**Six-axis robot arm for food packing lines**

**Who needs it and why**
- A builder of packing lines for chilled, wrapped food. It fits the arm into cells that its customers hose down every day.
- It orders 1,500 arms a year and bolts them to its own stands.

**Work**
- Payload 7 kg, gripper included.
- Reach 927 mm, from the first axis to the wrist centre.
- The wrist holds 15 N m in forearm roll and in bend, and 8 N m in tool roll.
- Top speed: first three joints at least 280 deg/s, last three at least 450 deg/s.
- Base turn at least ±150 degrees, wrist bend at least ±120.
- Returns to a taught point within 0.05 mm.
- Comes with a gripper that lifts thin, flat packs by their top face without squeezing their edges.

**Place and surroundings**
- At most 40 kg with the gripper, so that two people can lift it.
- Parts fixed to the stand stay within 125 mm of the first axis, front, back and sides.
- IP67, 0 to 40 °C.
- Light-coloured outside, so that dirt shows.

**Must fit**
- Stand: four M10 bolts on a 160 mm square. All supplies come up through an opening between them.
- Tool face: ISO 9409-1-31.5-4-M5.
- 200 V motor supply from a control cabinet outside the wash area. The cabinet is not part of this job.
- Air at 6 bar for the gripper, and a second air line for the customer's use on the arm.
- Threaded fixing points for the customer's own hoses, low on the arm and near the wrist.

**Safety and service**
- No joint drops when power fails.
- After a four-week shutdown the arm still knows its position.
- The motors of the two lifting joints can be changed with the arm on its stand.

**Design reasoning**

**1. What the stretched arm asks of each joint**

I set the shoulder axis 40 mm ahead of the base axis, the upper arm at 445 mm, and the forearm at 440 mm with a 40 mm rise at the elbow. Reach is 40 + 445 + √(440² + 40²) = 927 mm.

With the arm level and 15 N m at the wrist:

- Shoulder (L): 7 × 9.81 × 0.887 = 61 N m, plus 15, plus about 74 for the links (estimate) = 150 N m.
- Elbow (U): 7 × 9.81 × 0.442 = 30 N m, plus 15, plus about 18 for the links = 63 N m.

A motor gives watts / 314 rad/s. Times the ratio and 0.75 efficiency, that is:

| Joint | Motor | Ratio | Rated, N m | Peak, N m | Top speed, deg/s |
|---|---|---|---|---|---|
| S, base | 400 W | 85 | 81 | 216 | 375 |
| L, shoulder | 750 W | 90 | 161 | 320 | 315 |
| U, elbow | 400 W | 80 | 76 | 137 | 410 |
| R, forearm roll | 100 W | 75 | 17 | 34 | 550 |
| B, wrist bend | 100 W | 72.7 | 17 | 39 | 550 |
| T, tool roll | 100 W | 39.3 | 9 | 23 | 1000 |

A 400 W motor on L would give 86 N m and could not hold the arm. All reducers are strain wave units, as there is no room for slack in a 927 mm arm. The reducers, not the motors, set the peaks.

**2. An upper arm that straddles shoulder and elbow**

An arm on one side of the shoulder is simpler to cast. But the L motor lies on the joint's axis and its shaft fills the reducer's centre, so the cables would have to loop outside, in the wash water. I give the arm two cheeks. The right one bolts to the reducer. The left one turns on a hollow hub with an 85 mm bore, which carries the cables, and its bearing shares the tilt.

The hub's bearing has a 90 mm bore because the L motor measures 89 mm across its corners. With both covers and the left hub off, and the shaft's screw undone from the right, the motor comes out through the cheek. The elbow repeats this with 79 mm through 80.

At L's peak, twelve M6 screws on a 62 mm circle each carry 320 / 0.031 / 12 = 860 N by friction. A clamp of about 16 kN at 0.15 friction gives 2,400 N.

**3. A base with a free centre**

The cables rise on the base axis, so the S motor stands 48 mm to one side and drives a hollow size 32 reducer. A belt would need a tensioner and regular access inside the base. Ground spur gears of 36 and 60 teeth, module 1, run in a greased case and need neither.

The gears have 0.05 mm of backlash. At the arm's tip that is 0.05 / 30 / 51 × 927 = 0.03 mm, so two dowels and bores held to 0.02 mm set the gear centres.

The stretched, loaded arm has about 12.6 kg m² (estimate). At 216 N m it reaches 375 deg/s in 6.5 × 12.6 / 216 = 0.38 s.

**4. Wrist motors kept out of the wrist**

A T motor in the wrist would save a belt and two mitre gears. But only 27 mm is free between the B reducer's screw wall and the opposite hub, and the motor is 40 mm square. It would widen the fork and put flexing cables in the wettest joint.

Both motors therefore lie across the forearm. B has a belt under the right cover. T has a belt under the left cover, a shaft through the B hub and a pair of mitre gears. Bending B also turns T, which the controller corrects. R has a hollow reducer and a short belt, so the wrist cables pass through its centre.

**5. Keeping water out and grease in**

Lip seals close every joint. FKM gaskets and O-rings are squeezed by a fifth. Where a lip would wear aluminium, it runs on a 0.3 mm hard stainless sleeve. The largest, 142 mm, is pressed on with 0.10 mm. At 0 °C the aluminium shrinks away by about 0.032 mm, which leaves 0.068 before tolerances.

An air leak inside could push the seals out, so a relief valve in the bottom plate opens at 0.1 bar.

**6. End stops that spare the castings**

A hardened dog under the turret meets a soft 18 mm steel pin in the base at ±171 degrees. One pin and one dog allow almost a full turn. At peak torque the pin sees 216 / 0.065 = 3.3 kN at 27.5 mm, or 160 MPa. In an overrun it bends, and is then renewed. L and U stop on steel posts with polyurethane buffers; after a hit at full speed their castings must be checked, and the force on them is still to be worked out. R, B and T rely on the controller's limits.

**7. Cables, air and memory**

- One connector in the bottom plate brings in motor, brake and encoder lines.
- Over S the wires hang free for 240 mm between two clips and twist 170 / 0.24 = 708 degrees per metre. Whether they last at that twist must be tested before release.
- One air line ends at a plugged outlet on the elbow cover. The other feeds a Bernoulli gripper, which lifts a flat pack by air flow over its top face.
- The gripper's hose runs outside from the elbow, 900 mm long, to leave slack for the wrist's ranges.
- A lithium cell behind a plate in the base's back keeps the encoders' turn counts.

**8. Making 1,500 a year**

- *Housings and covers:* A356, gravity die cast, milled on their fitting faces, painted white. The gear case is cast in the same way and left bare. The hollow ones need sand cores, which pressure die casting would destroy. Main walls are about 5.5 mm and most covers 3.5 mm, with draft.
- *Hubs, nose, neck cup, saddle, R pulley, bearing carrier:* turned 6061-T6. The bearing seats then come true to their faces.
- *Gears, dog, caps, bevel shaft:* 42CrMo4. The gears are hobbed, hardened and ground; the dog is investment cast.
- *Tool flange:* turned stainless 303. *Tool adapter:* turned brass. *Stop pin:* turned S355, left soft. *Cable tubes:* turned acetal.
- *Plates:* laser-cut stainless 304 outside, aluminium for the motors. The frame and plate at the back of the base are blasted and painted white, as dark steel there would hide dirt.
- *Gaskets:* cut with a steel-rule die.
- *Bought:* motors, reducers, bearings, seals, wear sleeves, belts, pulleys, mitre gears, connector, fittings, gripper. The motors are a short kind built to order, and several reducers have slim bearings to order; both tie us to their suppliers.

**9. Order of assembly**

1. Press the stop pin and seal into the base. Fit the S and L reducers and the dog to the turret.
2. Lower the turret in and bolt it from below. Add the S gear, then the gear case with its motor.
3. Slide the upper arm over the shoulder and bolt it. Insert the L motor from the left, then the hub.
4. Build the elbow on the bench with the R drive, fit it between the cheeks, then add the U motor and hub.
5. Add neck, forearm, wrist, B reducer, T unit and tool flange.
6. Fit the T motor and belt, thread both harnesses, then fit the B motor and belt.
7. Close the bottom plate, battery and covers. Test for leaks, zero the axes and mount the gripper.

**10. Check against the brief**

- Reach: met. Payload: met on U, 63 of 76 N m; not shown on L, where 150 of 161 rests on an estimate. The links' moment must be summed from the model, and over 85 N m L needs a stronger motor.
- Wrist moments: met, 17, 17 and 9 N m for 15, 15 and 8.
- Speeds: met joint by joint, lowest 315 and 550 deg/s for 280 and 450. At full reach, S at 375 deg/s and the tool down, 7 kg at the gripper's face asks B for 7 × 6.54² × 0.927 × 0.135 = 37.5 N m, plus about 1.5 for the wrist. That is B's peak of 39, with nothing spare, so S must be slowed there, and more for a load further out or a tool that points up and outwards.
- Ranges: met, ±170 and ±135 degrees for ±150 and ±120. With the gripper on, its mount can touch the forearm when the wrist bends beyond about ±130, so B's limit must then be lowered.
- Return within 0.05 mm: to be tested. The S gears alone may use 0.03, before their centres' tolerance and the reducers' share, which must be added.
- Mass: met, 34.5 of 40 kg with gripper.
- Room on the stand: met. The battery plate's screw heads reach 111 of 125 mm behind the axis.
- IP67: to be tested. 0 to 40 °C: to be tested, with the sleeves' grip in the cold and the motors' heat in the closed housings.
- Light colour: met on the castings and on the painted steel frame and plate at the back of the base. The stops' black buffers and the dark plugs in the forearm's threads miss it and need light ones. Sunk screw heads hold dirt and need brushing, which the buyer must still accept.
- Stand (M10 on 160 mm), tool face (M5 on 31.5 mm), 200 V, 6 bar and second air line: met. The outside hose can snag; it needs holders, not yet in the model, on the forearm's threads.
- Hose fixings: met, two M6 on each side of the turret and four M4 on each forearm cover.
- Gripper: to be tested. Lifting 7 kg would take 69 N / 2,550 mm² = 0.27 bar over its whole 57 mm face, so it is for light packs; heavy ones need another tool. The buyer has yet to name the heaviest.
- No drop: met. The brakes hold 234 N m on L, 104 on U, 26 on R, 25 on B and 14 on T, against 150, 63, 15, 15 and 8. On R, B and T a broken belt would free the joint, and the falling tool could crush a hand. The manual therefore has these belts checked every six months and changed every two years, and the tool propped before anyone reaches under it. These are first intervals; the hazard stays open until the belts' life is tested.
- Four weeks without power: to be tested. At about 110 µA the encoders use 74 mAh.
- Motor change on the stand: to be tested for L and U, with the arm propped. The motors pass through the hubs' bearings, but the harness must lie flat in the 10 mm beside them. The S motor comes out downwards, so the arm may have to come off.
- 1,500 a year: the processes suit it. Cost: not costed.

design.py (build123d, millimetres) builds the pieces and their assembly, and ends with product, the parts list, where each made piece names the folder of its shop programs. Its other words: bodies: what moves as one, the first standing still; joins: how the copies of a body hold; joints: a tree, each at 0 in the pose drawn; stops: copies that meet at the end of a range; couples: gears, screws, belts and cables; order: each copy with the way it comes from, and how far; show: about six seconds of the product at work; stands: false if it is held, hung or bolted down; mounted: what a wall, door or bench holds; part_of: the larger machine; carries: the load of its use; yearly: how many are made in a year; spec: the ratings, loads, sizes and flows of such a product; drives: what moves each axis; tools: tool points with their payload; unit: two parts of one bought reducer or screw; harnesses: wires and cables with their ends, holds and runs, cut to length; tolerances: datums, sizes and fits that matter, by piece. Part 1 of 4:

FILE: design.py
import math
from collections import namedtuple
from functools import cache

from build123d import *


# ---------------------------------------------------------------- axes and pose
SHOULDER_X, SHOULDER_Z, ARM_LENGTH, ELBOW_RISE, FOREARM_LENGTH, WRIST_LENGTH = 40, 330, 445, 40, 440, 80
S_ANGLE, L_ANGLE, U_ANGLE, B_ANGLE, T_ANGLE = 52.5, 55, 0.5, 34.5, -45

# The links from turret to wrist have x forward and y to the robot's left, the cable side; the L, U and B reducers are on the right.
BASE = Location()
TURRET = Rot(0, 0, 90 + S_ANGLE)
ARM = TURRET * Pos(SHOULDER_X, 0, SHOULDER_Z) * Rot(0, L_ANGLE, 0)
ELBOW = ARM * Pos(0, 0, ARM_LENGTH) * Rot(0, U_ANGLE, 0)
FOREARM = ELBOW * Pos(0, 0, ELBOW_RISE)
WRIST = FOREARM * Pos(FOREARM_LENGTH, 0, 0) * Rot(0, B_ANGLE, 0)
FLANGE = WRIST * Pos(WRIST_LENGTH, 0, 0) * Rot(0, 90, 0) * Rot(0, 0, T_ANGLE)

STOCK, LEAD_IN, SLIP, TIGHT, BARB = 1.5, 0.5, 0.04, 0.03, 0.3  # SLIP comes off a pilot, TIGHT and BARB go on a plastic one
GASKET_SHEET, GASKET, CORD_SQUEEZE, WASHER = 1.5, 1.2, 0.2, 1  # gaskets and O-rings are drawn free and squeezed by a fifth
LARGE_RING_FIT, RING_FIT, SMALL_RING_FIT, RING_SLIP = 0.06, 0.02, 0.01, 0.02  # interference of the bearings' outer rings; the hubs slide in the inner rings
SPONGE_SHEET, SPONGE = 2, 1.4  # the battery plate's gasket, free and between its stops
GASKET_STOP = (4.2, 7, SPONGE)
DRAFT = math.tan(math.radians(2))
PITCH = {3: 0.5, 4: 0.7, 5: 0.8, 6: 1, 10: 1}
CLEARANCE = {3: 3.4, 4: 4.5, 5: 5.5, 6: 6.6, 10: 12}
COUNTERBORE = {3: 6, 4: 8, 5: 9.5}
CAP_HEAD = {3: (5.5, 3, 2.5), 4: (7, 4, 3), 5: (8.5, 5, 4), 6: (10, 6, 5)}  # across, high, key
BUTTON_HEAD = {3: (5.7, 1.65, 2), 4: (7.6, 2.2, 2.5), 5: (9.5, 2.75, 3)}


# ---------------------------------------------------------------- drawing aids
UP = (Align.CENTER, Align.CENTER, Align.MIN)
DOWN = (Align.CENTER, Align.CENTER, Align.MAX)
X, Y, Z = Vector(1, 0, 0), Vector(0, 1, 0), Vector(0, 0, 1)


def side(y):
    """The plane of a link's side view (x, z) at y."""
    return Plane.XZ.offset(-y)


def level(z):
    return Plane.XY.offset(z)


def across(x):
    """The plane (y, z) at x."""
    return Plane.YZ.offset(x)


def polar(radius, degrees):
    return radius * math.cos(math.radians(degrees)), radius * math.sin(math.radians(degrees))


def tangents(chain):
    """The angle of the outward normal of the tangent from each circle to the next."""
    return [math.atan2(v - y, u - x) - math.acos((r - s) / math.hypot(u - x, v - y)) for (x, y, r), (u, v, s) in zip(chain, chain[1:] + chain[:1])]


def outline(plane, chain, inset=0.0, least=2):
    """The closed wire of a chain, moved inward by inset; a corner that would vanish keeps the least radius."""
    ways, arcs = tangents(chain), []
    for (x, y, r), come, go in zip(chain, ways[-1:] + ways, ways):
        turn = (go - come) % math.tau if r > 0 else -((come - go) % math.tau)
        middle, radius = come + turn / 2, r - inset
        if r > 0 and radius < min(r, least):
            back, radius = (min(r, least) - radius) / math.cos(turn / 2), min(r, least)
            x, y = x - back * math.cos(middle), y - back * math.sin(middle)
        arcs.append([plane.from_local_coords((x + radius * math.cos(a), y + radius * math.sin(a))) for a in (come, middle, go)])
    return Wire([e for arc, after in zip(arcs, arcs[1:] + arcs[:1]) for e in (Edge.make_three_point_arc(*arc), Edge.make_line(arc[2], after[0]))])


def oblong(x0, x1, y0, y1, r):
    return [(x0 + r, y0 + r, r), (x1 - r, y0 + r, r), (x1 - r, y1 - r, r), (x0 + r, y1 - r, r)]


def gabled(half, y0, y1, low, high, rise=1.0):
    """An oblong whose top and bottom fall away from the middle, for draft."""
    return [(low - half, y0 + rise + low, low), (0, y0 + 80, 80), (half - low, y0 + rise + low, low), (half - high, y1 - rise - high, high), (0, y1 - 80, 80), (high - half, y1 - rise - high, high)]


def prism(planes, chain, *rows):
    """A straight-sided solid through rows of (place, inset)."""
    if len(rows) == 2 and rows[0][1] == rows[1][1]:
        return Solid.extrude(Face(outline(planes(rows[0][0]), chain, rows[0][1])), planes(rows[1][0]).origin - planes(rows[0][0]).origin)
    return Solid.make_loft([outline(planes(at), chain, inset) for at, inset in rows], ruled=True)


def slab(planes, chain, start, end, inset=0.0):
    return prism(planes, chain, (start, inset), (end, inset))


def pillow(planes, chain, crown):
    """A smooth cover through rows of (height, inset)."""
    return Solid.make_loft([outline(planes(height), chain, inset) for height, inset in crown])


def spun(at, way, profile):
    """A solid of revolution from (radius, distance along way) points."""
    plane = Plane(at, z_dir=way)
    return Solid.revolve(Face(Wire.make_polygon([plane.from_local_coords((r, 0, z)) for r, z in profile])), 360, Axis(at, way))


def rod(at, way, d, start, end, taper=0.0):
    return spun(at, way, [(0, start), (d / 2, start), (d / 2 - taper * abs(end - start), end), (0, end)])


def block(x0, x1, y0, y1, z0, z1):
    return Solid.make_box(x1 - x0, abs(y1 - y0), z1 - z0, Plane((x0, min(y0, y1), z0)))


def creases(part, where, least=15):
    """The sharp edges of a part whose middles satisfy where(x, y, z)."""
    faces = {}
    for face in part.faces():
        for edge in face.edges():
            faces.setdefault(edge, []).append(face)
    return [e for e, f in faces.items() if len(f) == 2 and where(*(e @ 0.5)) and f[0].normal_at(e @ 0.5).get_angle(f[1].normal_at(e @ 0.5)) > least]


def ring(pcd, count, start=None):
    return [polar(pcd / 2, (180 / count if start is None else start) + 360 * k / count) for k in range(count)]


def corners(x, y):
    return [(x, y), (-x, y), (-x, -y), (x, -y)]


def pairs(*points):
    return [(s * x, y) for x, y in points for s in (1, -1)]


def rim(chain, inset, *near):
    """The points of an inset outline that lie nearest to the given ones."""
    wire = outline(Plane.XY, chain, inset)
    return [(round(p.X, 1), round(p.Y, 1)) for p in (wire.closest_points(Vertex(x, y, 0))[0] for x, y in near)]


def left(y, x=0, z=0):
    """A plane that looks to the robot's left."""
    return Plane((x, y, z), X, Y)


def right(y, x=0, z=0):
    return Plane((x, -y, z), X, -Y)


def under(z, x=0, y=0):
    return Plane((x, y, z), X, -Z)


def flipped(plane, offset=0):
    return Plane(plane.offset(offset).origin, plane.x_dir, -plane.z_dir)


def bosses(plane, points, d, start, end, taper=0.0):
    return [rod(plane.from_local_coords(p), plane.z_dir, d, start, end, taper) for p in points]


def broken(profile):
    """A turned profile of (radius, z); a third number is the chamfer at that corner."""
    points = []
    for before, (r, z, *size), after in zip(profile[-1:] + profile, profile, profile[1:] + profile[:1]):
        points += [tuple(Vector(r, z) + (Vector(*q[:2]) - Vector(r, z)).normalized() * size[0])[:2] for q in (before, after)] if size else [(r, z)]
    return points


# A set of screws: the face of the tapped piece, the places on it, and the thickness that they clamp.
Screws = namedtuple("Screws", "plane points d length grip head", defaults=["ISO4762"])
# Holes that go into a plane in steps of (diameter, depth); the last step of a flat one has a flat floor.
Holes = namedtuple("Holes", "name plane points steps thread fit flat", defaults=[0, False, False])
# Faces that are milled from a height above them: an open one, one between walls (land is the width of its floor), and one round a spigot.
Facing = namedtuple("Facing", "name plane chain height", defaults=[2 * STOCK])
Pocket = namedtuple("Pocket", "name plane chain height land", defaults=[2 * STOCK, 0])
Spigot = namedtuple("Spigot", "name plane d height tip", defaults=[0])  # tip is the height of an end that gets a lead-in
# A slot that is as wide as its cutter, and the groove in a face for an O-ring.
Keyseat = namedtuple("Keyseat", "name plane chain height")
Groove = namedtuple("Groove", "name plane d width depth")


def tapped(name, screws, through=0, plane=None):
    pitch = PITCH[screws.d]
    depth = math.ceil(screws.length - screws.grip + 2 * pitch)
    steps = [(screws.d, through)] if through else [(screws.d, depth), (screws.d - pitch, depth + 2 * pitch)]
    return Holes(name, plane or screws.plane, screws.points, steps, screws.d)


def cleared(name, screws, plane, depth, sunk=0):
    return Holes(name, plane, screws.points, [(COUNTERBORE.get(screws.d), sunk)] * bool(sunk) + [(CLEARANCE[screws.d], depth)])


def seat(name, plane, steps):
    return Holes(name, plane, [(0, 0)], steps, fit=True)


def tick(plane, start, end, depth=0.8):
    """A zero mark that is milled into a face."""
    return Pocket("zero mark", plane.offset(-depth), [(*start, 1.2), (*end, 1.2)], depth + 1.5)


def nick(plane, point, depth):
    """A zero mark that runs down a rim."""
    return Holes("zero mark", plane, [point], [(2, depth)], flat=True)


def gland(bore, cord, below=0):
    """Diameter and depth of the recess for an O-ring that lies round a pilot."""
    return bore + 2.8 * cord, below + cord * (1 - CORD_SQUEEZE)


def groove(plane, bore, cord):
    return Groove("O-ring groove", plane, bore + cord, cord + 0.5, gland(bore, cord)[1])


def machine(*features):
    """Cuts faces and holes into the part that is being built."""
    for feature in features:
        if isinstance(feature, (Facing, Pocket, Keyseat)):
            add(slab(feature.plane.offset, feature.chain, 0, feature.height), mode=Mode.SUBTRACT, clean=False)
            continue
        if isinstance(feature, Spigot):
            r = feature.d / 2
            end = [(r - LEAD_IN - feature.height + feature.tip, feature.height), (r, feature.tip - LEAD_IN)] if feature.tip else [(r, feature.height)]
            add(spun(feature.plane.origin, feature.plane.z_dir, [(r, 0), (r + 20, 0), (r + 20, feature.height), *end]), mode=Mode.SUBTRACT, clean=False)
            continue
        if isinstance(feature, Groove):
            add(spun(feature.plane.origin, feature.plane.z_dir, [(feature.d / 2 + r, z) for r, z in corners(feature.width / 2, feature.depth)]), mode=Mode.SUBTRACT, clean=False)
            continue
        tops = [-0.01] + [depth for _, depth in feature.steps]
        wall = [(d / 2, -z) for (d, depth), top in zip(feature.steps, tops) for z in (top, depth)]
        if feature.fit:
            wall[:1] = [(wall[0][0] + LEAD_IN + 0.01, 0.01), (wall[0][0], -LEAD_IN)]
        profile = [(0, 0.01), *wall, (0, wall[-1][1])]
        add([spun(feature.plane.from_local_coords(p), feature.plane.z_dir, profile) for p in feature.points], mode=Mode.SUBTRACT, clean=False)


# ---------------------------------------------------------------- outer shapes
# An outline is a chain of circles (x, y, radius) joined by tangents, anticlockwise; a negative radius is hollow.
WALL, COVER_WALL = 5.5, 3.5

BASE_TOP, BASE_RADIUS, FOOT_HALF, FOOT_TOP, ANCHOR_PITCH, BASE_FACE = 195, 82, 98, 15, 160, 99
BASE_ROWS = [(8, 97, 46), (70, 94, 66), (130, 88.5, 79), (BASE_TOP + STOCK, BASE_RADIUS, 81)]  # z, half width, corner
FRAME = [(-51.5, 20, 10), (51.5, 20, 10), (23.5, 146.5, 38), (-23.5, 146.5, 38)]
FRAME_WINDOW, BATTERY_PLATE = oblong(-38, 38, 38, 129, 5), oblong(-51, 51, 24, 142, 3)
BASE_WINDOW = [(-43, 32, 5), (43, 32, 5), (22, 142, 26), (-22, 142, 26)]
BOTTOM_PLATE, BOTTOM_RECESS, BOTTOM_LAND = oblong(-84, 84, -94, 94, 56), 8, 11
DECK_UNDER, DECK_TOP, PLATE, SHEET = 118, 131, 4, 2

TURRET_FOOT, TURRET_LEDGE, TURRET_HALF, BARREL_RADIUS, BARREL_HALF = 197, 247, 47, 61, 79
TURRET_PAD, TURRET_PAD_Z, TURRET_PAD_PITCH = 85, 232, 25
TURRET_EAR, TURRET_LUG, ZERO_LUG, ZERO_PIN = (-21, 354), (56, 394), 88.5, 6
TURRET_TILT = math.radians(27)
TURRET_SEAT = Plane((-72, 0, TURRET_LEDGE), -Y, (-math.cos(TURRET_TILT), 0, math.sin(TURRET_TILT)))
TURRET_CROWN = [(-STOCK, -23, 134, 46, 36, 20), (5, -12, 130.5, 44.3, 34.3, 20), (10, -2, 121.5, 42, 32, 20), (15, 9, 104, 36, 28, 20), (19, 22, 84, 25, 21, 16), (21, 38, 62, 10, 9, 7)]  # height, from, to, half widths, corner
TURRET_WINDOW = [(-14, 30, 20), (14, 30, 20), (12, 92, 16), (-12, 92, 16)]
TURRET_HOLLOW_END = 120  # the cover's upper rim starts here, and squeezes the gasket on the flat of the seat, before the barrel falls away

ARM_HALF, ARM_TAPER, ELBOW_HALF, ELBOW_RADIUS, JOINT_GAP = 96, math.radians(2), 62, 53, 1
ARM_OUTLINE = [(0, 0, BARREL_RADIUS), (163, 160, -150), (313, 270, -300), (0, ARM_LENGTH, ELBOW_RADIUS), (522, 240, 600), (222, 105, 300)]
ARM_CROWN = [(-STOCK, 0), (5, 0.8), (11, 4.5), (16, 13), (19, 25), (20, 37)]  # height, inset
ARM_SEATS = {s: Plane((0, s * ARM_HALF, 0), X, (0, s * math.cos(ARM_TAPER), math.sin(ARM_TAPER))) for s in (1, -1)}
BRIDGE_FROM, BRIDGE_TO, BRIDGE_PAD = 87, 224, Plane((-79.5, 0, 166), Y, -X)
L_CHEEK, U_CHEEK, HUB_FLOOR, HUB_FLANGE, HUB_STEP = BARREL_HALF + JOINT_GAP, ELBOW_HALF + JOINT_GAP, 10, 3, 1
HUB_LOBE, HUB_LOBES, HUB_SCREW_SPREAD = 7, (100, 220, 340), 12  # the flanges of the L and U hubs have three lobes between the covers' screw bosses

ELBOW_ROWS = [(-70.3, 56, -53, 104.5, 6, 36), (-46, 56.7, -53.2, 104.5, 6.5, 35), (-23, 57, -53, 104.2, 7, 35), (0, 57, -53, 104, 8, 35), (23, 56.6, -52, 104, 11, 35), (42, 55, -43, 103, 18, 37), (57, 51, -23, 99, 34, 42), (68, 44, -3, 84, 39, 40)]  # x, half width, bottom, top, corners
ELBOW_TILT = math.radians(11)
ELBOW_SEAT = Plane((-75, 0, -32), -Y, (-math.cos(ELBOW_TILT), 0, math.sin(ELBOW_TILT)))
ELBOW_LID = [(-30, 30, 24), (13, 101, 35), (-19, 101, 35)]
ELBOW_CROWN = [(-STOCK, 0), (5, 1.5), (12, 6.5), (19.5, 14.5), (25.5, 22.5), (28, 28)]
AIR_OUTLET = (-13, 101)

NECK_RADIUS, NECK_SEAMS, FORK_START, FORK_WEB = 47.5, (72, 98, 171), 186, 201
FORK_HALF, FORK_INNER, FORK_HEIGHT, FORK_RADIUS, WRIST_HALF, WRIST_FACE = 36, 31, 48.5, 38, 25, 52
FORK_FLARE = [(FORK_START, NECK_RADIUS), (215, 55.5), (250, 59.8), (300, 60.5)]  # x, radius
FORK_LID = [(193, -25, 6), (262, 102.5, 150), (335, 252.5, 300), (FOREARM_LENGTH, 0, FORK_RADIUS), (335, -252.5, 300), (262, -102.5, 150), (193, 25, 6)]
FORK_CROWN = [(-STOCK, 0), (4, 0.5), (8, 2.4), (11.5, 8), (13.2, 17), (13.8, 26)]
FORK_WALL, FORK_PADS, FORK_PAD_PITCH, FORK_PAD_TOP = 3, (212, 403), 22, 14
WRIST_OUTLINE = [(0, 0, 34.5), (-4, -32, 6), (18, -30, 8), (44, -25, 4), (44, 25, 4)]
NOSE_D, NOSE_FLATS, NOSE_LENGTH = 69, 60, 17.5

# ---------------------------------------------------------------- drives
# The motors are the short kind built to order for robots: the stack of laminations is their case, and the bearings lie under the coils' ends. Their rotors bear 16 to 24 kPa of shear at rated torque.
# A brake has its holding torque in N m, and the current that lifts it.
Motor = namedtuple("Motor", "watts square corner pcd screw count flange pilot shaft reach stack rotor brake grams")
Brake = namedtuple("Brake", "torque d length amps")
S_MOTOR = Motor(400, 60, 79, 70, 5, 4, 6, 50, 14, 25, 35, 35, Brake(1.3, 56, 15, 0.6), 1400)
L_MOTOR = Motor(750, 70, 89, 80, 5, 4, 6, 60, 14, 25, 42, 40, Brake(2.6, 69, 20, 0.7), 2300)
U_MOTOR = S_MOTOR._replace(stack=28, grams=1250)
WRIST_MOTOR = Motor(100, 40, 54, 46, 4, 2, 5, 30, 8, 15.5, 26, 22, Brake(0.35, 38, 15, 0.3), 560)
MOTOR_RPM, EFFICIENCY, PAYLOAD = 3000, 0.75, 7  # the payload counts the tool
END_SHIELD, ENCODER_LENGTH, ENCODER_GRAMS, SOCKET_MOUTH, KEY = 9, 10, 15, 22, 5
SMALL_KEY, SMALL_KEY_LENGTH, SMALL_KEY_FLOOR, SMALL_KEYWAY = 2, 6, 2.8, 5  # DIN 6885 on shafts of 8 mm

# L, U and T are cup gear sets, and B a flat one, each with a slim output bearing in place of the catalogue's housing; a second bearing across the fork shares the tilt on L, U and B.
# z = 0 is the back of the flange and the output looks up; rings are (bolt circle, count, thread); grams are those of case, flexspline and wave generator.
# torque is the highest mean torque, and peak the highest at starting and stopping, N m.
Reducer = namedtuple("Reducer", "size ratio torque peak od flange rear back body front cup out_d out_z bore shaft case_ring out_ring grams")
S_UNIT = Reducer(32, 50, 108, 216, 142, 11, 115, 12, 115, 41, 81, 97, 45, 52.4, 52, (132, 12, 5), (80, 12, 5), (2400, 520, 780))
L_UNIT = Reducer(32, 90, 190, 320, 110, 12, 90, 12, 90, 25, 78, 80, 34, 30, 24, (100, 12, 5), (62, 12, 6), (800, 500, 400))
U_UNIT = Reducer(25, 80, 87, 137, 88, 9, 70, 9, 72, 21, 63, 65, 28, 30, 24, (80, 12, 4), (50, 12, 5), (400, 260, 220))
R_UNIT = Reducer(17, 50, 26, 34, 84, 7, 64, 22, 64, 17, 43, 54, 20, 32, 32, (74, 12, 3), (40, 12, 3), (630, 115, 110))
B_UNIT = Reducer(20, 50, 24, 39, 68, 3.5, 55, 1, 55, 17, 50.8, 44, 19, 12, 8, (62, 8, 3), (32, 12, 3), (125, 105, 105))
T_UNIT = Reducer(14, 50, 9, 23, 58, 4, 42, 8, 44, 14, 35, 38, 19, 12, 11, (52, 4, 3), (31.5, 8, 3), (135, 75, 50))  # high-torque teeth

S_SEAT = under(DECK_TOP - 3 + S_UNIT.out_z)
L_SEAT = right(L_CHEEK - L_UNIT.out_z, SHOULDER_X, SHOULDER_Z)
U_SEAT = right(U_CHEEK - U_UNIT.out_z)
R_SEAT = Plane((NECK_SEAMS[0] - JOINT_GAP, 0, ELBOW_RISE), Z, X)
B_HUB_Y = 33.5
B_SEAT = left(-B_HUB_Y - B_UNIT.flange, FOREARM_LENGTH)
T_SEAT = across(WRIST_FACE)

GEAR_MODULE, PINION_TEETH, GEAR_TEETH, GEAR_WIDTH, GEAR_Z, BACKLASH = 1, 36, 60, 10, 101, 0.025
GEAR_SLIP = 0.01  # the S motor's pilot and the S unit's output ring and input hub set the gears' centres, and are h6
GEAR_CENTRES = GEAR_MODULE * (PINION_TEETH + GEAR_TEETH) / 2
CASE_HEIGHT, CASE_FLOOR, PINION_HUB, RECESS = 30, 7, 8, 2
CASE_OUTLINE = [(0, 0, 53.5), (-23, -72, 9), (23, -72, 9)]
CASE_ROOM = [(0, 0, 48), (0, -GEAR_CENTRES, 27)]
S_TUBE, R_TUBE = (32, 26, 106, 30), (18, 14, 66, 16.5)  # outside, bore, length without the barb, seat
L_WALL, U_WALL, L_WEB, U_WEB, CAP_FLANGE = 8, 7, 10, 8, 4

BELT_PITCH, BELT_WIDTH, BELT_LAND, PULLEY_WIDTH, GROOVE, GROOVE_DEPTH = 3, 6, 0.38, 8, 2, 1.25
PULLEY_Z = WRIST_MOTOR.reach - PULLEY_WIDTH
Belt = namedtuple("Belt", "teeth driver driven centres lean turns")


def pitch_radius(teeth):
    return teeth * BELT_PITCH / math.tau


def belt_drive(teeth, driver, driven):
    """A belt with its centre distance and the angles at which its teeth lie in both pulleys."""
    r1, r2, centres = pitch_radius(driver), pitch_radius(driven), teeth
    for _ in range(9):
        lean = math.asin((r1 - r2) / centres)
        centres = (BELT_PITCH * teeth - r1 * (math.pi + 2 * lean) - r2 * (math.pi - 2 * lean)) / 2 / math.cos(lean)
    turns = (BELT_PITCH / 2 / r1, (centres * math.cos(lean) - BELT_PITCH / 2) / r2)
    return Belt(teeth, driver, driven, centres, lean, [math.degrees(math.pi / 2 - lean + t) % (360 / n) for t, n in zip(turns, (driver, driven))])


# Each pulley sits on a key and is locked by two set screws, one of them over the key. The driven pulleys of B and T have no flanges, so that a slack belt slides on sideways.
# The R motor's pulley has a rear flange only and slides into its belt; the front flange is on the R pulley.
Pulley = namedtuple("Pulley", "teeth flanges")
PULLEYS = {"Small": Pulley(22, 2), "Medium": Pulley(28, 2), "Large": Pulley(32, 0), "Plain": Pulley(22, 0), "Open": Pulley(28, 1)}
PULLEY_RIM, PULLEY_EDGE, SET_SCREW = 1.6, 0.7, (3, 4)
PULLEY_SCREWS = {0: SMALL_KEY_FLOOR + SMALL_KEY, 90: WRIST_MOTOR.shaft / 2}  # angle: radius of the tip
R_BELT = belt_drive(60, PULLEYS["Open"].teeth, 42)
B_BELT = belt_drive(148, PULLEYS["Small"].teeth, PULLEYS["Large"].teeth)
T_BELT = belt_drive(110, PULLEYS["Medium"].teeth, PULLEYS["Plain"].teeth)
R_POSTS, SADDLE_LENGTH, SADDLE_WEB, R_PULLEY_PCD, MOTOR_LEDGE = [(13, 23.5), (13, -23.5)], 14, 2, 24.5, 31
# The R motor's plate swings about its left screw. Two capped ports in the elbow's right wall lead to the jack screw that swings it and to the middle of the belt's span, for the gauge.
R_PLATE_EDGE, JACK_SCREW, JACK_BOSS = 30, (4, 16), 14.5
BELT_PORTS, JACK_PORT, GAUGE_PORT = right(51.5), (33, 72), (43.5, 60.5)
R_INPUT = R_UNIT.back + SADDLE_LENGTH + PLATE - WRIST_MOTOR.reach + RECESS
S_MOUNT = Plane((0, -GEAR_CENTRES, DECK_UNDER - CASE_HEIGHT), -X, Z)
L_MOUNT = L_SEAT.offset(-L_UNIT.back - L_WALL)
U_MOUNT = U_SEAT.offset(-U_UNIT.back - U_WALL)
R_MOUNT = Plane(R_SEAT.from_local_coords((R_BELT.centres, 0, -R_UNIT.back - SADDLE_LENGTH - PLATE)), -Z, X)
R_MOTOR_TURN = -90
B_MOUNT = right(MOTOR_LEDGE, FOREARM_LENGTH - B_BELT.centres)
T_MOUNT = left(MOTOR_LEDGE, FOREARM_LENGTH - T_BELT.centres)
MITRE_TEETH, MITRE_FACE, MITRE_BACK, MITRE_HUB, MITRE_PIN, MITRE_PIN_Z = 20, 4, 21, 16, 2.5, 15.5
MITRE_TURN = B_ANGLE - T_BELT.turns[1] + 180 / MITRE_TEETH
CARRIER_D, CARRIER_FLANGE, B_BOSS_D, B_INPUT_Z = 25, 2.5, 20, 0.6 - B_UNIT.back

# Bearings and lip seals: bore, outside, width. The L and U motors and their screws pass through the hubs' bearings and seals, which stay in place when a motor is changed.
L_BEARING, U_BEARING, B_BEARING, SHAFT_BEARING, INPUT_BEARING = (90, 106, 8), (80, 96, 8), (35, 47, 7), (8, 19, 6), (8, 16, 5)
S_SEAL, L_SEAL, L_HUB_SEAL, U_SEAL, U_HUB_SEAL = (142, 154, 6), (80, 112, 7), (90, 106, 4), (65, 90, 5), (80, 96, 4)
R_SEAL, B_SEAL, B_HUB_SEAL, T_SEAL = (84, 90, 4), (55, 61, 4), (35, 47, 4), (38, 44, 4)
R_INPUT_SEAL, R_OUTPUT_SEAL = (R_UNIT.shaft, 40, 4), (24, R_UNIT.bore, 4)  # in the R unit, at both ends of its hollow shaft: they keep its grease from the belt
# Where a lip would run on aluminium, it runs on a hard sleeve: bore, length.
WEAR_WALL, WEAR_SLEEVES = 0.3, {"S": (S_SEAL[0], 10), "L": (L_HUB_SEAL[0], 4.5), "U": (U_HUB_SEAL[0], 4.5), "B": (B_HUB_SEAL[0], 4.5)}
SLEEVE_FITS, PRESS_BAND = {"S": 0.1, "L": 0.08, "U": 0.08, "B": 0.05}, "js7"  # the sleeves still grip their aluminium seats in the cold; those seats and the S stop pin are held to this band
SLEEVE_SEATS = {axis: bore + SLEEVE_FITS[axis] for axis, (bore, _) in WEAR_SLEEVES.items()}
# O-rings: bore, cord. The faces of the reducers' outputs, caps, motors and gear case get liquid gasket, which is not drawn
L_CORD, U_CORD, R_CORD, NECK_CORD, B_CORD, T_CORD, NOSE_CORD, FLANGE_CORD = (91, 1), (81, 1), (80, 1), (87, 1.5), (55, 1), (42, 1.5), (44, 1), (20, 1)
NECK_PILOT, NECK_SPIGOT, NECK_FLOOR, WRIST_WALL = 84, 2.5, 7, 5
NECK_RELIEF = 0.2  # the neck tube's rim stands back, so that the forearm seats on the spigot's face, under its screws

# End stops
# S: a hardened dog under the reducer's flange meets a soft steel pin in the base. The pin bears the drive's peak torque at 160 MPa;
# in an overrun it bends at about 20 kN, takes the 270 J of the stretched arm at full speed within 13 degrees, and is then renewed.
S_STOP, STOP_PIN, STOP_PIN_HEAD, STOP_PIN_LENGTH, STOP_PIN_HELD = 171, 18, (22, 3), 73, 42
STOP_PIN_SEAT, STOP_FLATS, STOP_FLATS_LENGTH, STOP_FLATS_BLEND = under(78, 0, 68), 10, 13, 5
DOG_INNER, DOG_OUTER, DOG_FOOT, DOG_GRIP, DOG_HEIGHT = 58.5, 70.5, 10, 5, 18  # the dog lies within the reducer's flange, and passes the S seal untouched
# L: two posts, each held by a cheek and by a lug under the bridge, meet ears on the turret. U: a post in the right cheek meets ears on the elbow. The planes are at the posts' tips.
POST, POST_BUFFER, POST_LUG, (POST_Z, POST_X) = (12, 35), (12, 22, 14), 8, polar(73, 12)  # buffers: bore, outside, length
STOP_POSTS = [plane(58, POST_X, POST_Z) for plane in (left, right)]
U_POST, U_BUFFER, U_STOP = (12, 24), (12, 17, 7), right(58, 11, ARM_LENGTH - 61)
POST_SEATS = [*[post.offset(POST[1]) for post in STOP_POSTS], U_STOP.offset(U_POST[1] - 3)]
FRONT_EAR, ELBOW_EARS = [(53, 250, 6), (43, 275, 6), (47, 250, 6)], [polar(60, 8), polar(60, 72.5)]
CORE_PLUG, POST_FIT, RUBBER_FIT = (12, 4), 0.035, 0.3  # interference of the posts and the stop pin, and of the buffers and caps

# Tool flange to ISO 9409-1-31.5-4-M5, and the gripper's mount.
FLANGE_D, FLANGE_BORE, FLANGE_PCD, FLANGE_PIN = 40, 20, 31.5, 5
FLANGE_THICK = WRIST_LENGTH - WRIST_FACE - T_UNIT.out_z
DRIVE_PIN, DRIVE_PIN_SEAT, DRIVE_PINS = (3, 10), (2.99, 6), ring(FLANGE_PCD, 2)  # ISO 2338 m6 pins, pressed into blind reamed holes in the flange's back
DRIVE_PIN_POSITION = 0.02  # the zone of those holes, from the flange's pilot
SLOT_WIDTH, SLOT_PLAY, SLOT_DEPTH = 3.02, 0.6, DRIVE_PIN[1] - DRIVE_PIN_SEAT[1] + 0.5  # the pilot centres the flange, and its pins slide into radial slots in the T unit's output ring
DRIVE_SLOTS = [[(*end, SLOT_WIDTH / 2) for end in ends] for ends in zip(ring(FLANGE_PCD - SLOT_PLAY, 2), ring(FLANGE_PCD + SLOT_PLAY, 2))]
TOOL_D, ADAPTER_THICK, TOOL_EAR, SPACER_D, SPACER_LENGTH, GRIPPER_PILOT = 56, 4, 38.5, 15, 17, 14
SPACER_Z = ADAPTER_THICK + SHEET
GRIPPER_Z = SPACER_Z + SPACER_LENGTH + SHEET
FITTING_RISE, GRIPPER_ELBOW_RISE, FITTING_REACH = 7, 9.5, 19

# ---------------------------------------------------------------- screws
BACK = right(BASE_FACE)
FRAME_FACE = BACK.offset(GASKET + PLATE)
FLOOR = level(BOTTOM_RECESS - GASKET)
BOARD_POST, BOARD_THICK, BOARD_SIZE, BOARD_Z, BOARD_HOLES = 5, 1.6, (70, 72), 83.5, [(20, 28.5), (-20, -28.5)]
HOLDER_PEGS = [(-23.25, 19), (23.25, 7)]
BOARD = Plane(FRAME_FACE.from_local_coords((0, BOARD_Z, SPONGE - BOARD_POST)), -X, Y)
CONNECTOR_Y, CONNECTOR_SIZE, CONNECTOR_FLANGE, CONNECTOR_WINDOW = 52, (88, 32, 28), oblong(-53, 53, -20, 20, 4), oblong(-42, 42, -14, 14, 2)
INSERTS = {"power": (-23, 6, 4, 6), "signal": (23, 7, 6, 4)}  # x, columns, rows, pitch
BRACKET_X, BRACKET_Y, BRACKET_WIDTH, BRACKET_FOOT, BRACKET_HEIGHT, BRACKET_HOLES = -13, -7.5, 16, 32, 44, [(-13, 0), (-25, 0)]

ANCHOR_WASHER = (10.5, 25, 4)
ANCHORS = Screws(level(0), corners(ANCHOR_PITCH / 2, ANCHOR_PITCH / 2), 10, 35, FOOT_TOP + ANCHOR_WASHER[2])
FRAME_SCREWS = Screws(BACK, [(0, 177), (0, 18), *pairs((55.5, 107), (54, 20))], 4, 10, GASKET + PLATE, "ISO7380")
BATTERY_SCREWS = Screws(FRAME_FACE, pairs((43, 135), (43, 32)), 4, 10, SPONGE + SHEET + WASHER, "ISO7380")
POST_SCREWS = Screws(flipped(BOARD, BOARD_THICK), [(x, -y) for x, y in BOARD_HOLES], 3, 14, WASHER + SHEET + BOARD_POST + BOARD_THICK, "ISO7380")
TURRET_COVER_SCREWS = Screws(TURRET_SEAT, pairs((29, 9), (27, 115)), 4, 12, 6)
ARM_COVER_POINTS = rim(ARM_OUTLINE, 6, (-53, -7), (-71, 166), (-65, 338), (-46, 433), (39, 47), (8, 172), (8, 296), (40, 418))
ARM_COVER_GATE = (6, 222)
ARM_COVER_SCREWS = {s: Screws(ARM_SEATS[s], [(x, -s * z) for x, z in ARM_COVER_POINTS], 4, 10, 4.5) for s in (1, -1)}
ELBOW_COVER_SCREWS = Screws(ELBOW_SEAT, rim(ELBOW_LID, 6, (-22, 8), (38, 80), (32, 128), (-40, 128)), 4, 10, 4.5)
FORK_COVER_POINTS = [(194, 0), *rim(FORK_LID, 6, (326, 44), (326, -44), (420, 38), (420, -38))]
FORK_COVER_SCREWS = {s: Screws(plane(FORK_HALF), FORK_COVER_POINTS, 4, 10, 5.5) for s, plane in ((1, left), (-1, right))}
TOOL_SCREWS = Screws(level(0), ring(FLANGE_PCD, 4), 5, 12, SPACER_Z, "ISO7380")
SPACER_SCREWS = Screws(under(SPACER_Z), pairs((TOOL_EAR, 0)), 5, 8, SHEET, "ISO7380")
CARRIER_SCREWS = Screws(level(GRIPPER_Z - SHEET), SPACER_SCREWS.points, 5, 8, SHEET)
GRIPPER_SCREWS = Screws(under(GRIPPER_Z), TOOL_SCREWS.points, 5, 8, SHEET)
BOTTOM_SCREWS = Screws(under(BOTTOM_RECESS), rim(BOTTOM_PLATE, 5.5, *corners(30, 90), *corners(80, 36)), 4, 10, GASKET + PLATE, "ISO7380")
CONNECTOR_HOLES = corners(48, 13)
CONNECTOR_SCREWS = Screws(FLOOR, [(x, CONNECTOR_Y + y) for x, y in CONNECTOR_HOLES], 4, 10, GASKET + PLATE)
BRACKET_SCREWS = Screws(FLOOR, [(BRACKET_X, BRACKET_Y + x) for x, _ in BRACKET_HOLES], 4, 6, SHEET)
EARTH_SCREW = Screws(FLOOR, [(-42, -8)], 4, 5, 0.8)
S_RING = ring(*S_UNIT.case_ring[:2], 135)
DOG_SCREWS, S_CASE_SCREWS = Screws(S_SEAT, S_RING[:4], 5, 25, S_UNIT.flange + DOG_GRIP), Screws(S_SEAT, S_RING[4:], 5, 20, S_UNIT.flange)
S_OUT_SCREWS = Screws(S_SEAT.offset(S_UNIT.out_z), ring(*S_UNIT.out_ring[:2]), 5, 20, DECK_TOP - 3 - DECK_UNDER)
GEAR_SCREWS = Screws(under(GEAR_Z + GEAR_WIDTH - RECESS), ring(44, 6), 4, 16, GEAR_WIDTH - RECESS)
GEAR_CASE_SCREWS = Screws(under(DECK_UNDER), pairs(polar(56, 0), polar(56, -50), polar(59, 42)), 5, 40, CASE_HEIGHT)
CASE_DOWEL, CASE_DOWELS = (5, 16), [polar(56, 20), polar(57, 201)]
DECK_DOWEL_HOLE, GEAR_POSITION = 5.02, 0.02  # the ISO 2338 m6 dowels slide into the deck; the zone of the bores that set the S gears' centres
CASE_PORTS = Holes("grease in and out", right(80, 0, 20), pairs((10, 0)), [(6, 10)], 6)
L_CASE_SCREWS = Screws(L_SEAT, ring(*L_UNIT.case_ring[:2]), 5, 20, L_UNIT.flange)
L_OUT_SCREWS = Screws(right(L_CHEEK), ring(*L_UNIT.out_ring[:2]), 6, 25, L_WEB + CAP_FLANGE)
U_CASE_SCREWS = Screws(U_SEAT, ring(*U_UNIT.case_ring[:2], 0), 4, 16, U_UNIT.flange)
U_OUT_SCREWS = Screws(right(U_CHEEK, 0, ARM_LENGTH), ring(*U_UNIT.out_ring[:2]), 5, 20, U_WEB + CAP_FLANGE)
L_HUB_SCREWS, U_HUB_SCREWS = (Screws(left(cheek + HUB_FLOOR, 0, z), [polar(pcd / 2, lobe + s * HUB_SCREW_SPREAD) for lobe in HUB_LOBES for s in (-1, 1)], 3, 8, HUB_FLANGE) for cheek, z, pcd in ((L_CHEEK, 0, 99), (U_CHEEK, ARM_LENGTH, 89)))
R_CASE_SCREWS = Screws(R_SEAT, ring(*R_UNIT.case_ring[:2]), 3, 12, R_UNIT.flange)
R_OUT_SCREWS = Screws(across(R_SEAT.origin.X + R_UNIT.out_z), ring(*R_UNIT.out_ring[:2]), 3, 20, 2 * NECK_FLOOR)
R_PULLEY_SCREWS = Screws(flipped(R_SEAT, -R_INPUT), ring(R_PULLEY_PCD, 6, -R_BELT.turns[1]), 3, 10, PULLEY_WIDTH - RECESS)
SADDLE_SCREWS = Screws(flipped(R_SEAT, -R_UNIT.back), [polar(27, 135), polar(27, -135)], 3, 10, SADDLE_WEB)
R_PLATE_SCREWS = Screws(SADDLE_SCREWS.plane, R_POSTS, 4, 25, SADDLE_LENGTH + PLATE)
FORK_SCREWS = Screws(across(NECK_SEAMS[2]), corners(19.5, 23), 5, 40, FORK_WEB - NECK_SEAMS[2])
B_PLATE_SCREWS, T_PLATE_SCREWS = (Screws(mount, corners(13, 30), 4, 10, PLATE) for mount in (B_MOUNT, T_MOUNT))
B_CASE_SCREWS, B_HUB_SCREWS = (Screws(plane(B_HUB_Y, FOREARM_LENGTH), ring(*B_UNIT.case_ring[:2], 0), 3, 8, B_UNIT.flange) for plane in (right, left))
B_OUT_SCREWS = Screws(left(B_UNIT.out_z + B_SEAT.origin.Y), ring(*B_UNIT.out_ring[:2]), 3, 10, WRIST_WALL - 1.5)
NOSE_SCREWS = Screws(T_SEAT, ring(*T_UNIT.case_ring[:2]), 3, 25, 18)
FLANGE_SCREWS = Screws(level(-FLANGE_THICK), ring(*T_UNIT.out_ring[:2]), 3, 12, 5.8)
L_WAVE_SCREW, U_WAVE_SCREW = (Screws(mount.offset(L_MOTOR.reach), [(0, 0)], 5, 12, 3) for mount in (L_MOUNT, U_MOUNT))


def motor_screws(mount, motor, length, turn=0):
    return Screws(flipped(mount), ring(motor.pcd, motor.count, -45 - turn), motor.screw, length, motor.flange)


S_MOTOR_SCREWS, L_MOTOR_SCREWS, U_MOTOR_SCREWS = motor_screws(S_MOUNT, S_MOTOR, 12), motor_screws(L_MOUNT, L_MOTOR, 12), motor_screws(U_MOUNT, U_MOTOR, 12)
R_MOTOR_SCREWS, B_MOTOR_SCREWS, T_MOTOR_SCREWS = motor_screws(R_MOUNT, WRIST_MOTOR, 10, R_MOTOR_TURN), motor_screws(B_MOUNT, WRIST_MOTOR, 10), motor_screws(T_MOUNT, WRIST_MOTOR, 10)
GREASE_SCREW = Screws(under(-36.5, 2, 11.5), [(0, 0)], 4, 6, WASHER)
DRAIN_SCREW = GREASE_SCREW._replace(plane=level(32.5), points=[(2, -5)])

# Cable clips and air ports: the origin is at the screw, and x points to the cable or along the tube
CLIP_D, SMALL_CLIP_D = 12, 7
BASE_CLIP = Plane((BRACKET_X, BRACKET_Y, FLOOR.origin.Z + BRACKET_HEIGHT - 8), X, Y)
TURRET_CLIP = Plane((-BRACKET_Y, -BRACKET_X, 276), -Y, -X)
*ARM_CLIPS, ARM_EARTH = ARM_POSTS = [Plane(ARM_SEATS[1].from_local_coords((x, -z, -depth)), X, ARM_SEATS[1].z_dir) for x, z, depth in ((-42, 122, 3), (-38, 314, 4), (-13, 119, 3))]
ELBOW_CLIP = Plane(ELBOW_SEAT.from_local_coords((-9, 52, 0)), ELBOW_SEAT.from_local_coords(polar(1, 155)) - ELBOW_SEAT.origin, ELBOW_SEAT.z_dir)
R_CLIP = Plane(ELBOW_SEAT.from_local_coords((15.5, 69, -20)), ELBOW_SEAT.y_dir, ELBOW_SEAT.z_dir)
FORK_CLIP, FORK_EARTH = Plane((FORK_WEB + 18, -4.5, 7), -Z, Y), Plane((FORK_WEB + 12, 9, -17), -Z, Y)
ELBOW_PORT, PORT_BOSS, BULKHEAD_COLLAR, BULKHEAD_REACH = under(-51.5, -44, 22), 8, 5, 28
AIR_INLETS, RELIEF_VALVE = pairs((58, 4)), (-56, -32)
TUBE_PATH = [(420, -30, 450), (475, -75, 370), (535, -120, 300), (610, -160, 240), (700, -170, 190), (785, -130, 155), (795, -35, 145)]


# ---------------------------------------------------------------- base
def scoops(grow=0.0):
    """The hollows over the four anchor bolts."""
    return [Solid.make_loft([outline(level(z), oblong(*sorted((sx * x, sx * 140)), *sorted((sy * y, sy * 140)), 7), -grow) for z, x, y in ((0, 65.5, 60), (BASE_TOP, 61.8, 51))], ruled=True) for sx, sy in corners(1, 1)]


@cache
def base_skin():
    with BuildPart() as foot:
        add(prism(level, oblong(-FOOT_HALF, FOOT_HALF, -FOOT_HALF, FOOT_HALF, 18), (-STOCK, -0.5), (FOOT_TOP, 0)))
        fillet(foot.edges().group_by(Axis.Z)[-1], 1)
    with BuildPart() as skin:
        loft([Face(outline(level(z), oblong(-half, half, -half, half, r))) for z, half, r in BASE_ROWS])
        add(scoops(), mode=Mode.SUBTRACT)
        fillet(creases(skin.part, lambda x, y, z: 10 < z < 190), 4)
        add(slab(side, [(-66, 10, 2), (66, 10, 2), (24, 144, 42), (-24, 144, 42)], -BASE_FACE - STOCK, -40) - scoops())  # arched boss
        add(foot.part)
        add(prism(level, oblong(-48, 48, -BASE_FACE - STOCK - 1, -90, 1), (-STOCK, 0), (12, 0.4)))  # datum strip
        add(prism(level, oblong(-6, 6, -ZERO_LUG - 1, -75, 3), (180, 0), (BASE_TOP - 1, 1)))  # zero lug
    return skin.part


@cache
def base_core():
    with BuildPart() as core:
        loft([Face(outline(level(z), oblong(-half, half, -half, half, r), WALL + 1)) for z, half, r in BASE_ROWS])
        add(block(-100, 100, -100, 100, FOOT_TOP + 4, DECK_UNDER - STOCK), mode=Mode.INTERSECT)
        add(slab(level, BOTTOM_PLATE, 5, 24, BOTTOM_LAND))
        add(slab(BACK.offset, BASE_WINDOW, -36, -11, -7) - rod((0, 0, 0), Z, 173, DECK_UNDER - STOCK, BASE_TOP, 0.09))
        add(scoops(WALL), mode=Mode.SUBTRACT)
        add(bosses(BACK, FRAME_SCREWS.points[1:2] + FRAME_SCREWS.points[4:], 13, -14, 0), mode=Mode.SUBTRACT)  # they keep the frame's three lower threads blind
        add(slab(level, BOTTOM_PLATE, -20, 9.5, BOTTOM_LAND))
        add(slab(BACK.offset, BASE_WINDOW, -12, 20))
        add(slab(BACK.offset, oblong(-46, 46, 29, DECK_UNDER - STOCK, 5), -40, 0))
        add(spun((0, 0, 0), Z, [(0, 100), (34, 100), (34, DECK_UNDER + 0.5), (27, DECK_UNDER + 0.5), (27, DECK_TOP), (77, DECK_TOP), (81, DECK_TOP + 4), (77, 180), (73, 184), (73, BASE_TOP + 20), (0, BASE_TOP + 20)]))
        add(slab(STOP_PIN_SEAT.offset, oblong(-22, 22, -40, 12.5, 8), -STOP_PIN_HELD, STOCK), mode=Mode.SUBTRACT)
        add(slab(STOP_PIN_SEAT.offset, oblong(-19, 19, -10, 10, 9), -STOP_PIN_HELD - 16, -STOP_PIN_HELD))  # room for the stop pin to bend
    return core.part


BASE_CUTS = [
    Facing("foot", under(0), oblong(-105, 105, -105, 105, 1)),
    Pocket("recess for the bottom plate", under(BOTTOM_RECESS), [(x, y, r + 0.5) for x, y, r in BOTTOM_PLATE], BOTTOM_RECESS + 1, BOTTOM_LAND + 1),
    Pocket("seat of the gear case", under(DECK_UNDER), [(0, 0, 67), (-43, -43.5, 11), (43, -43.5, 11)], STOCK + 0.5, 31),
    Pocket("seat over the pinion", under(DECK_UNDER), [(-40, 42, 11), (40, 42, 11), (23, 71, 11), (-23, 71, 11)], STOCK + 0.5),
    tapped("bottom plate", BOTTOM_SCREWS),
    Holes("seat of the stop pin", STOP_PIN_SEAT.offset(STOCK), [(0, 0)], [(STOP_PIN_HEAD[0] + 4, STOCK)]),
    seat("stop pin", STOP_PIN_SEAT, [(STOP_PIN, STOP_PIN_HELD + 1)]),
    cleared("anchors", ANCHORS, under(0), FOOT_TOP + 1),
    Facing("top", level(BASE_TOP), oblong(-90, 90, -90, 90, 1)),
    seat("seal seat", level(BASE_TOP), [(S_SEAL[1], S_SEAL[2])]),
    seat("pilot of the reducer", level(DECK_TOP), [(S_UNIT.out_d, 3), (58, 16)]),
    cleared("reducer", S_OUT_SCREWS, level(DECK_TOP - 3), 11),
    Holes("gear case", level(DECK_TOP), [(x, -y) for x, y in GEAR_CASE_SCREWS.points], [(5, DECK_TOP - DECK_UNDER + 1)], 5),
    Holes("dowels of the gear case", level(DECK_TOP), CASE_DOWELS, [(DECK_DOWEL_HOLE, DECK_TOP - DECK_UNDER + 1)], fit=True),
    nick(level(BASE_TOP), (0, -ZERO_LUG), 8),
    Facing("back", BACK, oblong(-75, 75, -5, 190, 1)),
    Pocket("datum face", BACK.offset(-2), oblong(-49, 49, -10, 9, 4.5), 2),
    tapped("frame", FRAME_SCREWS),
]


def casting(skin, core, cuts):
    with BuildPart() as piece:
        add(skin)
        add(core, mode=Mode.SUBTRACT)
        machine(*cuts)
    return piece.part


def make_base():
    return casting(base_skin(), base_core(), BASE_CUTS)


CASE_BOLTS = [(x, -y) for x, y in GEAR_CASE_SCREWS.points]


@cache
def gear_case_skin():
    with BuildPart() as skin:
        add(prism(under, [(x, -y, r) for x, y, r in CASE_OUTLINE[::-1]], (-STOCK, 0.6), (CASE_HEIGHT + STOCK, -0.4)))
        add(bosses(Plane.XY, CASE_BOLTS + CASE_DOWELS, 14, CASE_HEIGHT + STOCK, -STOCK, DRAFT))
    return skin.part


def gear_case_core():
    return prism(level, CASE_ROOM, (CASE_FLOOR, 2.5), (CASE_FLOOR + 2, 0.5), (CASE_HEIGHT + 5, -0.5))

GEAR_CASE_CUTS = [
    Facing("rim", level(CASE_HEIGHT), oblong(-70, 70, -90, 60, 1)),
    Holes("bolts", level(CASE_HEIGHT), CASE_BOLTS, [(CLEARANCE[5], CASE_HEIGHT + 2)]),
    seat("tube seat", level(CASE_FLOOR), [(S_TUBE[3], CASE_FLOOR + 2)]),
    Facing("motor face", under(0), oblong(-70, 70, -60, 90, 1)),
    seat("motor pilot", under(0, 0, -GEAR_CENTRES), [(S_MOTOR.pilot, CASE_FLOOR + 2)]),
    Holes("motor", under(0, 0, -GEAR_CENTRES), S_MOTOR_SCREWS.points, [(5, CASE_FLOOR + 2), (4.2, CASE_FLOOR + 4)], 5),
    Holes("dowels", under(0), [(x, -y) for x, y in CASE_DOWELS], [(CASE_DOWEL[0], CASE_HEIGHT + 0.5)], fit=True),
    CASE_PORTS._replace(name="plug seats", plane=CASE_PORTS.plane.offset(2), steps=[(10, 2)], thread=0),
    CASE_PORTS,
]


def make_gear_case():
    return casting(gear_case_skin(), gear_case_core(), GEAR_CASE_CUTS)


# ---------------------------------------------------------------- turret
SHOULDER = (SHOULDER_X, 0, SHOULDER_Z)


def turret_flanks(grow=0.0):
    """What is taken off the drum to leave a flat neck over two sloping ledges."""
    chain = [(TURRET_HALF + 6, TURRET_LEDGE + 7, 6), (120, TURRET_LEDGE + 2, 6), (120, 400, 6), (TURRET_HALF + 6, 400, 6)]
    return [slab(across, [(s * y, z, r) for y, z, r in chain][::s], -100, 100, -grow) for s in (1, -1)]


def turret_taper(grow=0.0):
    """What is taken off the neck so that it narrows to its cover."""
    return block(-90, 90, -60, 60, TURRET_LEDGE + 12, 400) - prism(TURRET_SEAT.offset, turret_lid(-60, 134, 50, 36, 20), (-170, grow - 68), (2 * STOCK, grow + 1))


@cache
def turret_skin():
    end, r = BARREL_HALF + STOCK, BARREL_RADIUS
    with BuildPart() as skin:
        add(rod((0, 0, 0), Z, 2 * BASE_RADIUS, TURRET_FOOT - STOCK, 360))
        add(turret_flanks(), mode=Mode.SUBTRACT)
        add(slab(TURRET_SEAT.offset, oblong(-90, 90, -60, 200, 1), STOCK, 120) & spun((0, 0, TURRET_LEDGE), Z, [(0, 4), (144, -4), (144, 200), (0, 200)]), mode=Mode.SUBTRACT)
        fillet(creases(skin.part, lambda x, y, z: x > -40 and 240 < z < 340 and math.hypot(x, y) > BASE_RADIUS - 0.1), 4)
        add(turret_taper(), mode=Mode.SUBTRACT)
        add(spun(SHOULDER, Y, [(0, -end), (r - 1.2, -end), (r - 0.8, -62), (r - 0.5, -58), (r + 0.6, 0), (r - 0.9, end), (0, end)]))
        fillet(creases(skin.part, lambda x, y, z: abs(math.hypot(x - SHOULDER_X, z - SHOULDER_Z) - r) < 1.5 and abs(y) < TURRET_HALF + 0.5 and z < 375), 2)
        add(rod((0, 0, 0), Z, S_UNIT.od + 2 * STOCK, S_SEAT.origin.Z - STOCK, TURRET_FOOT))  # skirt
        for s in (1, -1):
            add(prism(side, oblong(-22, 22, TURRET_PAD_Z - 11, TURRET_PAD_Z + 11, 10), (s * 72, -1.5), (s * TURRET_PAD, 0)))
        fillet(creases(skin.part, lambda x, y, z: abs(math.hypot(x, y) - BASE_RADIUS) < 0.1 and abs(y) > 70 and TURRET_FOOT + 2 < z < TURRET_LEDGE - 1), 4)
        add([slab(level, [(-24, 70 * s, 8), (24, 70 * s, 8), (14, 75.3 * s, 8), (-14, 75.3 * s, 8)][::s], TURRET_FOOT + 1, TURRET_PAD_Z - 2) for s in (1, -1)])
        add(prism(side, [(*TURRET_EAR, 6), (-8, 335, 10), (6, 359.5, 10)], (BARREL_HALF - 11.5, -0.3), (BARREL_HALF - 0.5, 0)))  # ear of the rear stop
        add(prism(side, FRONT_EAR, (0.5 - BARREL_HALF, 0), (-10, -1.5)))  # ear of the front stop
        add(prism(side, [(*TURRET_LUG, 6), (35, 380, 8), (70, 372, 8)], (-56, 0), (-47, -0.3)))  # lug for the zeroing pin
        add(slab(level, [(6 - ZERO_LUG, 0, 6), (-76, -19, 2), (-76, 19, 2)], TURRET_FOOT + 0.5, 208))  # zero lug
    return skin.part


@cache
def turret_core():
    wall, back, flange = L_MOUNT.origin.Y + STOCK, L_MOUNT.origin.Y - L_WALL - STOCK, L_SEAT.origin.Y - STOCK
    pilot, mouth = L_MOTOR.pilot / 2 - STOCK, L_BEARING[1] / 2 - 4
    with BuildPart() as core:
        add(spun((0, 0, 0), Z, [(0, 150), (56, 150), (56, 191), (65, 194), (65, 203), (BASE_RADIUS - WALL, 205), (BASE_RADIUS - WALL, 345), (0, 345)]))
        add([*turret_flanks(WALL), turret_taper(WALL)], mode=Mode.SUBTRACT)
        add(rod(SHOULDER, Y, 117, -100, wall), mode=Mode.SUBTRACT)
        add(slab(TURRET_SEAT.offset, oblong(-90, 90, -7, 200, 1), -WALL, 120), mode=Mode.SUBTRACT)
        add(spun(SHOULDER, Y, [(0, -100), (52.5, -100), (52.5, flange), (43.5, flange), (43.5, back), (pilot, back), (pilot, wall), (52, wall), (55, wall + 3), (55, 58), (mouth, 63), (mouth, 100), (0, 100)]))
        add(slab(TURRET_SEAT.offset, TURRET_WINDOW, -22, 20))
        add(bosses(TURRET_SEAT, TURRET_COVER_SCREWS.points, 13, -13, 25), mode=Mode.SUBTRACT)
        add([slab(side, oblong(-21, 21, TURRET_PAD_Z - 8, 250, 5), s * 68, s * 90) for s in (1, -1)], mode=Mode.SUBTRACT)
        add([slab(TURRET_CLIP.offset, [(0, 0, 5), (-36, 0, 8)], -8, -1), *bosses(TURRET_CLIP, [(0, 0)], 12, -9, STOCK)], mode=Mode.SUBTRACT)
    return core.part


SKIRT_LENGTH = TURRET_FOOT - S_SEAT.origin.Z
TURRET_CUTS = [
    Facing("skirt", S_SEAT, oblong(-75, 75, -75, 75, 1)),
    Spigot("seat of the wear sleeve", under(TURRET_FOOT), SLEEVE_SEATS["S"], SKIRT_LENGTH + 1, SKIRT_LENGTH),
    seat("pilot of the S reducer", S_SEAT, [(S_UNIT.rear, S_UNIT.back + 1)]),
    tapped("S reducer", S_CASE_SCREWS._replace(points=S_CASE_SCREWS.points + DOG_SCREWS.points)),
    nick(under(TURRET_FOOT), (-ZERO_LUG, 0), 7),
    Facing("right end", right(BARREL_HALF, SHOULDER_X, SHOULDER_Z), oblong(-65, 65, -65, 65, 1)),
    seat("seats of seal, reducer and motor", right(BARREL_HALF, SHOULDER_X, SHOULDER_Z), [(L_SEAL[1], L_SEAL[2]), (L_UNIT.od + 0.6, L_UNIT.out_z - JOINT_GAP), (L_UNIT.rear, L_UNIT.out_z + L_UNIT.back - 0.5), (L_MOTOR.pilot, 56)]),
    tapped("L reducer", L_CASE_SCREWS),
    tapped("L motor", L_MOTOR_SCREWS, L_WALL + STOCK, L_MOUNT.offset(L_WALL - 0.5)),
    Facing("left end", left(BARREL_HALF, SHOULDER_X, SHOULDER_Z), oblong(-65, 65, -65, 65, 1)),
    seat("bearing seat and motor face", left(BARREL_HALF, SHOULDER_X, SHOULDER_Z), [(L_BEARING[1] - LARGE_RING_FIT, L_BEARING[2] + L_HUB_SEAL[2]), (L_BEARING[1] - 5, 20), (95, BARREL_HALF - L_MOUNT.origin.Y)]),
    *[Holes("pad", plane(TURRET_PAD, 0, TURRET_PAD_Z), pairs((TURRET_PAD_PITCH / 2, 0)), [(6, 10), (5, 12)], 6) for plane in (left, right)],
    Holes("shipping bracket", left(BARREL_HALF, *TURRET_EAR), [(0, 0)], [(6, 6)]),
    Holes("zeroing pin", right(56, *TURRET_LUG), [(0, 0)], [(ZERO_PIN, 10)], fit=True),
    Holes("clip seat", TURRET_CLIP.offset(STOCK), [(0, 0)], [(14, STOCK)]),
    Holes("clip", TURRET_CLIP, [(0, 0)], [(4, 10)], 4),
    Pocket("cover seat", TURRET_SEAT, oblong(-62, 62, 0, 145, 11)),
    tapped("cover", TURRET_COVER_SCREWS),
]


def make_turret():
    return casting(turret_skin(), turret_core(), TURRET_CUTS)


def turret_lid(start, end, low, high, r):
    return [(0, start + low, low), (high - r, end - r, r), (r - high, end - r, r)]


def turret_cover_foot(rise):
    """The level plane on which the cover ends, in the cover's own frame."""
    up = Vector(0, math.cos(TURRET_TILT), math.sin(TURRET_TILT))
    return Plane(Vector(0, 0, -GASKET) + up * rise, X, up)


@cache
def turret_cover_skin():
    with BuildPart() as skin:
        loft([Face(outline(level(height), turret_lid(*row))) for height, *row in TURRET_CROWN])
        split(bisect_by=turret_cover_foot(0.8))
    return skin.part


def turret_cover_core():
    with BuildPart() as core:
        loft([Face(outline(level(height - COVER_WALL), turret_lid(*row), inset)) for (height, *row), inset in zip(TURRET_CROWN, (4.5, 4, 3.5, 2.5, 1, 0))])
        split(bisect_by=Plane((0, 4.5, 0), z_dir=(0, 1, -DRAFT)))
        split(bisect_by=Plane((0, TURRET_HOLLOW_END, 0), z_dir=(0, -1, -DRAFT)))
        add(bosses(Plane.XY, TURRET_COVER_SCREWS.points, 13, -8, 25, -DRAFT), mode=Mode.SUBTRACT)
    return core.part


def cover_cuts(screws, x0, x1, y0, y1, top):
    return [Facing("gasket land", under(0), oblong(x0, x1, -y1, -y0, 1)), cleared("screws", screws, level(top), top + 1, top + GASKET - screws.grip)]


TURRET_COVER_CUTS = cover_cuts(TURRET_COVER_SCREWS, -50, 50, -5, 140, 18)


def make_turret_cover():
    return casting(turret_cover_skin(), turret_cover_core(), TURRET_COVER_CUTS)


# ---------------------------------------------------------------- upper arm
# The reducers' seats in the right cheek are faced, and their pilots bored, through the hub bores of the left one
ARM_LANDS = [Holes("reducer seat", left(2 * STOCK - half, 0, z), [(0, 0)], [(d, 2 * STOCK)]) for z, half, d in ((0, L_CHEEK, 80), (ARM_LENGTH, U_CHEEK, 68))]
L_ZERO = 45  # the lean at which the socket for the zeroing pin is in line with the turret's lug
ZERO_SOCKET = right(L_CHEEK + 13, *tuple((Vector(TURRET_LUG) - Vector(SHOULDER_X, SHOULDER_Z)).rotate(Axis.Z, L_ZERO))[:2])


def shoulder_gap(grow=0.0):
    half = L_CHEEK + 2
    return Solid.make_loft([outline(across(x), oblong(-half - wider, half + wider, -100, top, 12), -grow) for x, wider, top in ((-90, 1.6, BRIDGE_FROM + 8), (0, 0, BRIDGE_FROM), (70, 1.3, 190))], ruled=True)


def elbow_gap(grow=0.0):
    half = U_CHEEK + 2
    return prism(across, [(0, BRIDGE_TO + half, half), (0, 600, half)], (-90, -1.6 - grow), (0, -grow), (70, -1.3 - grow))
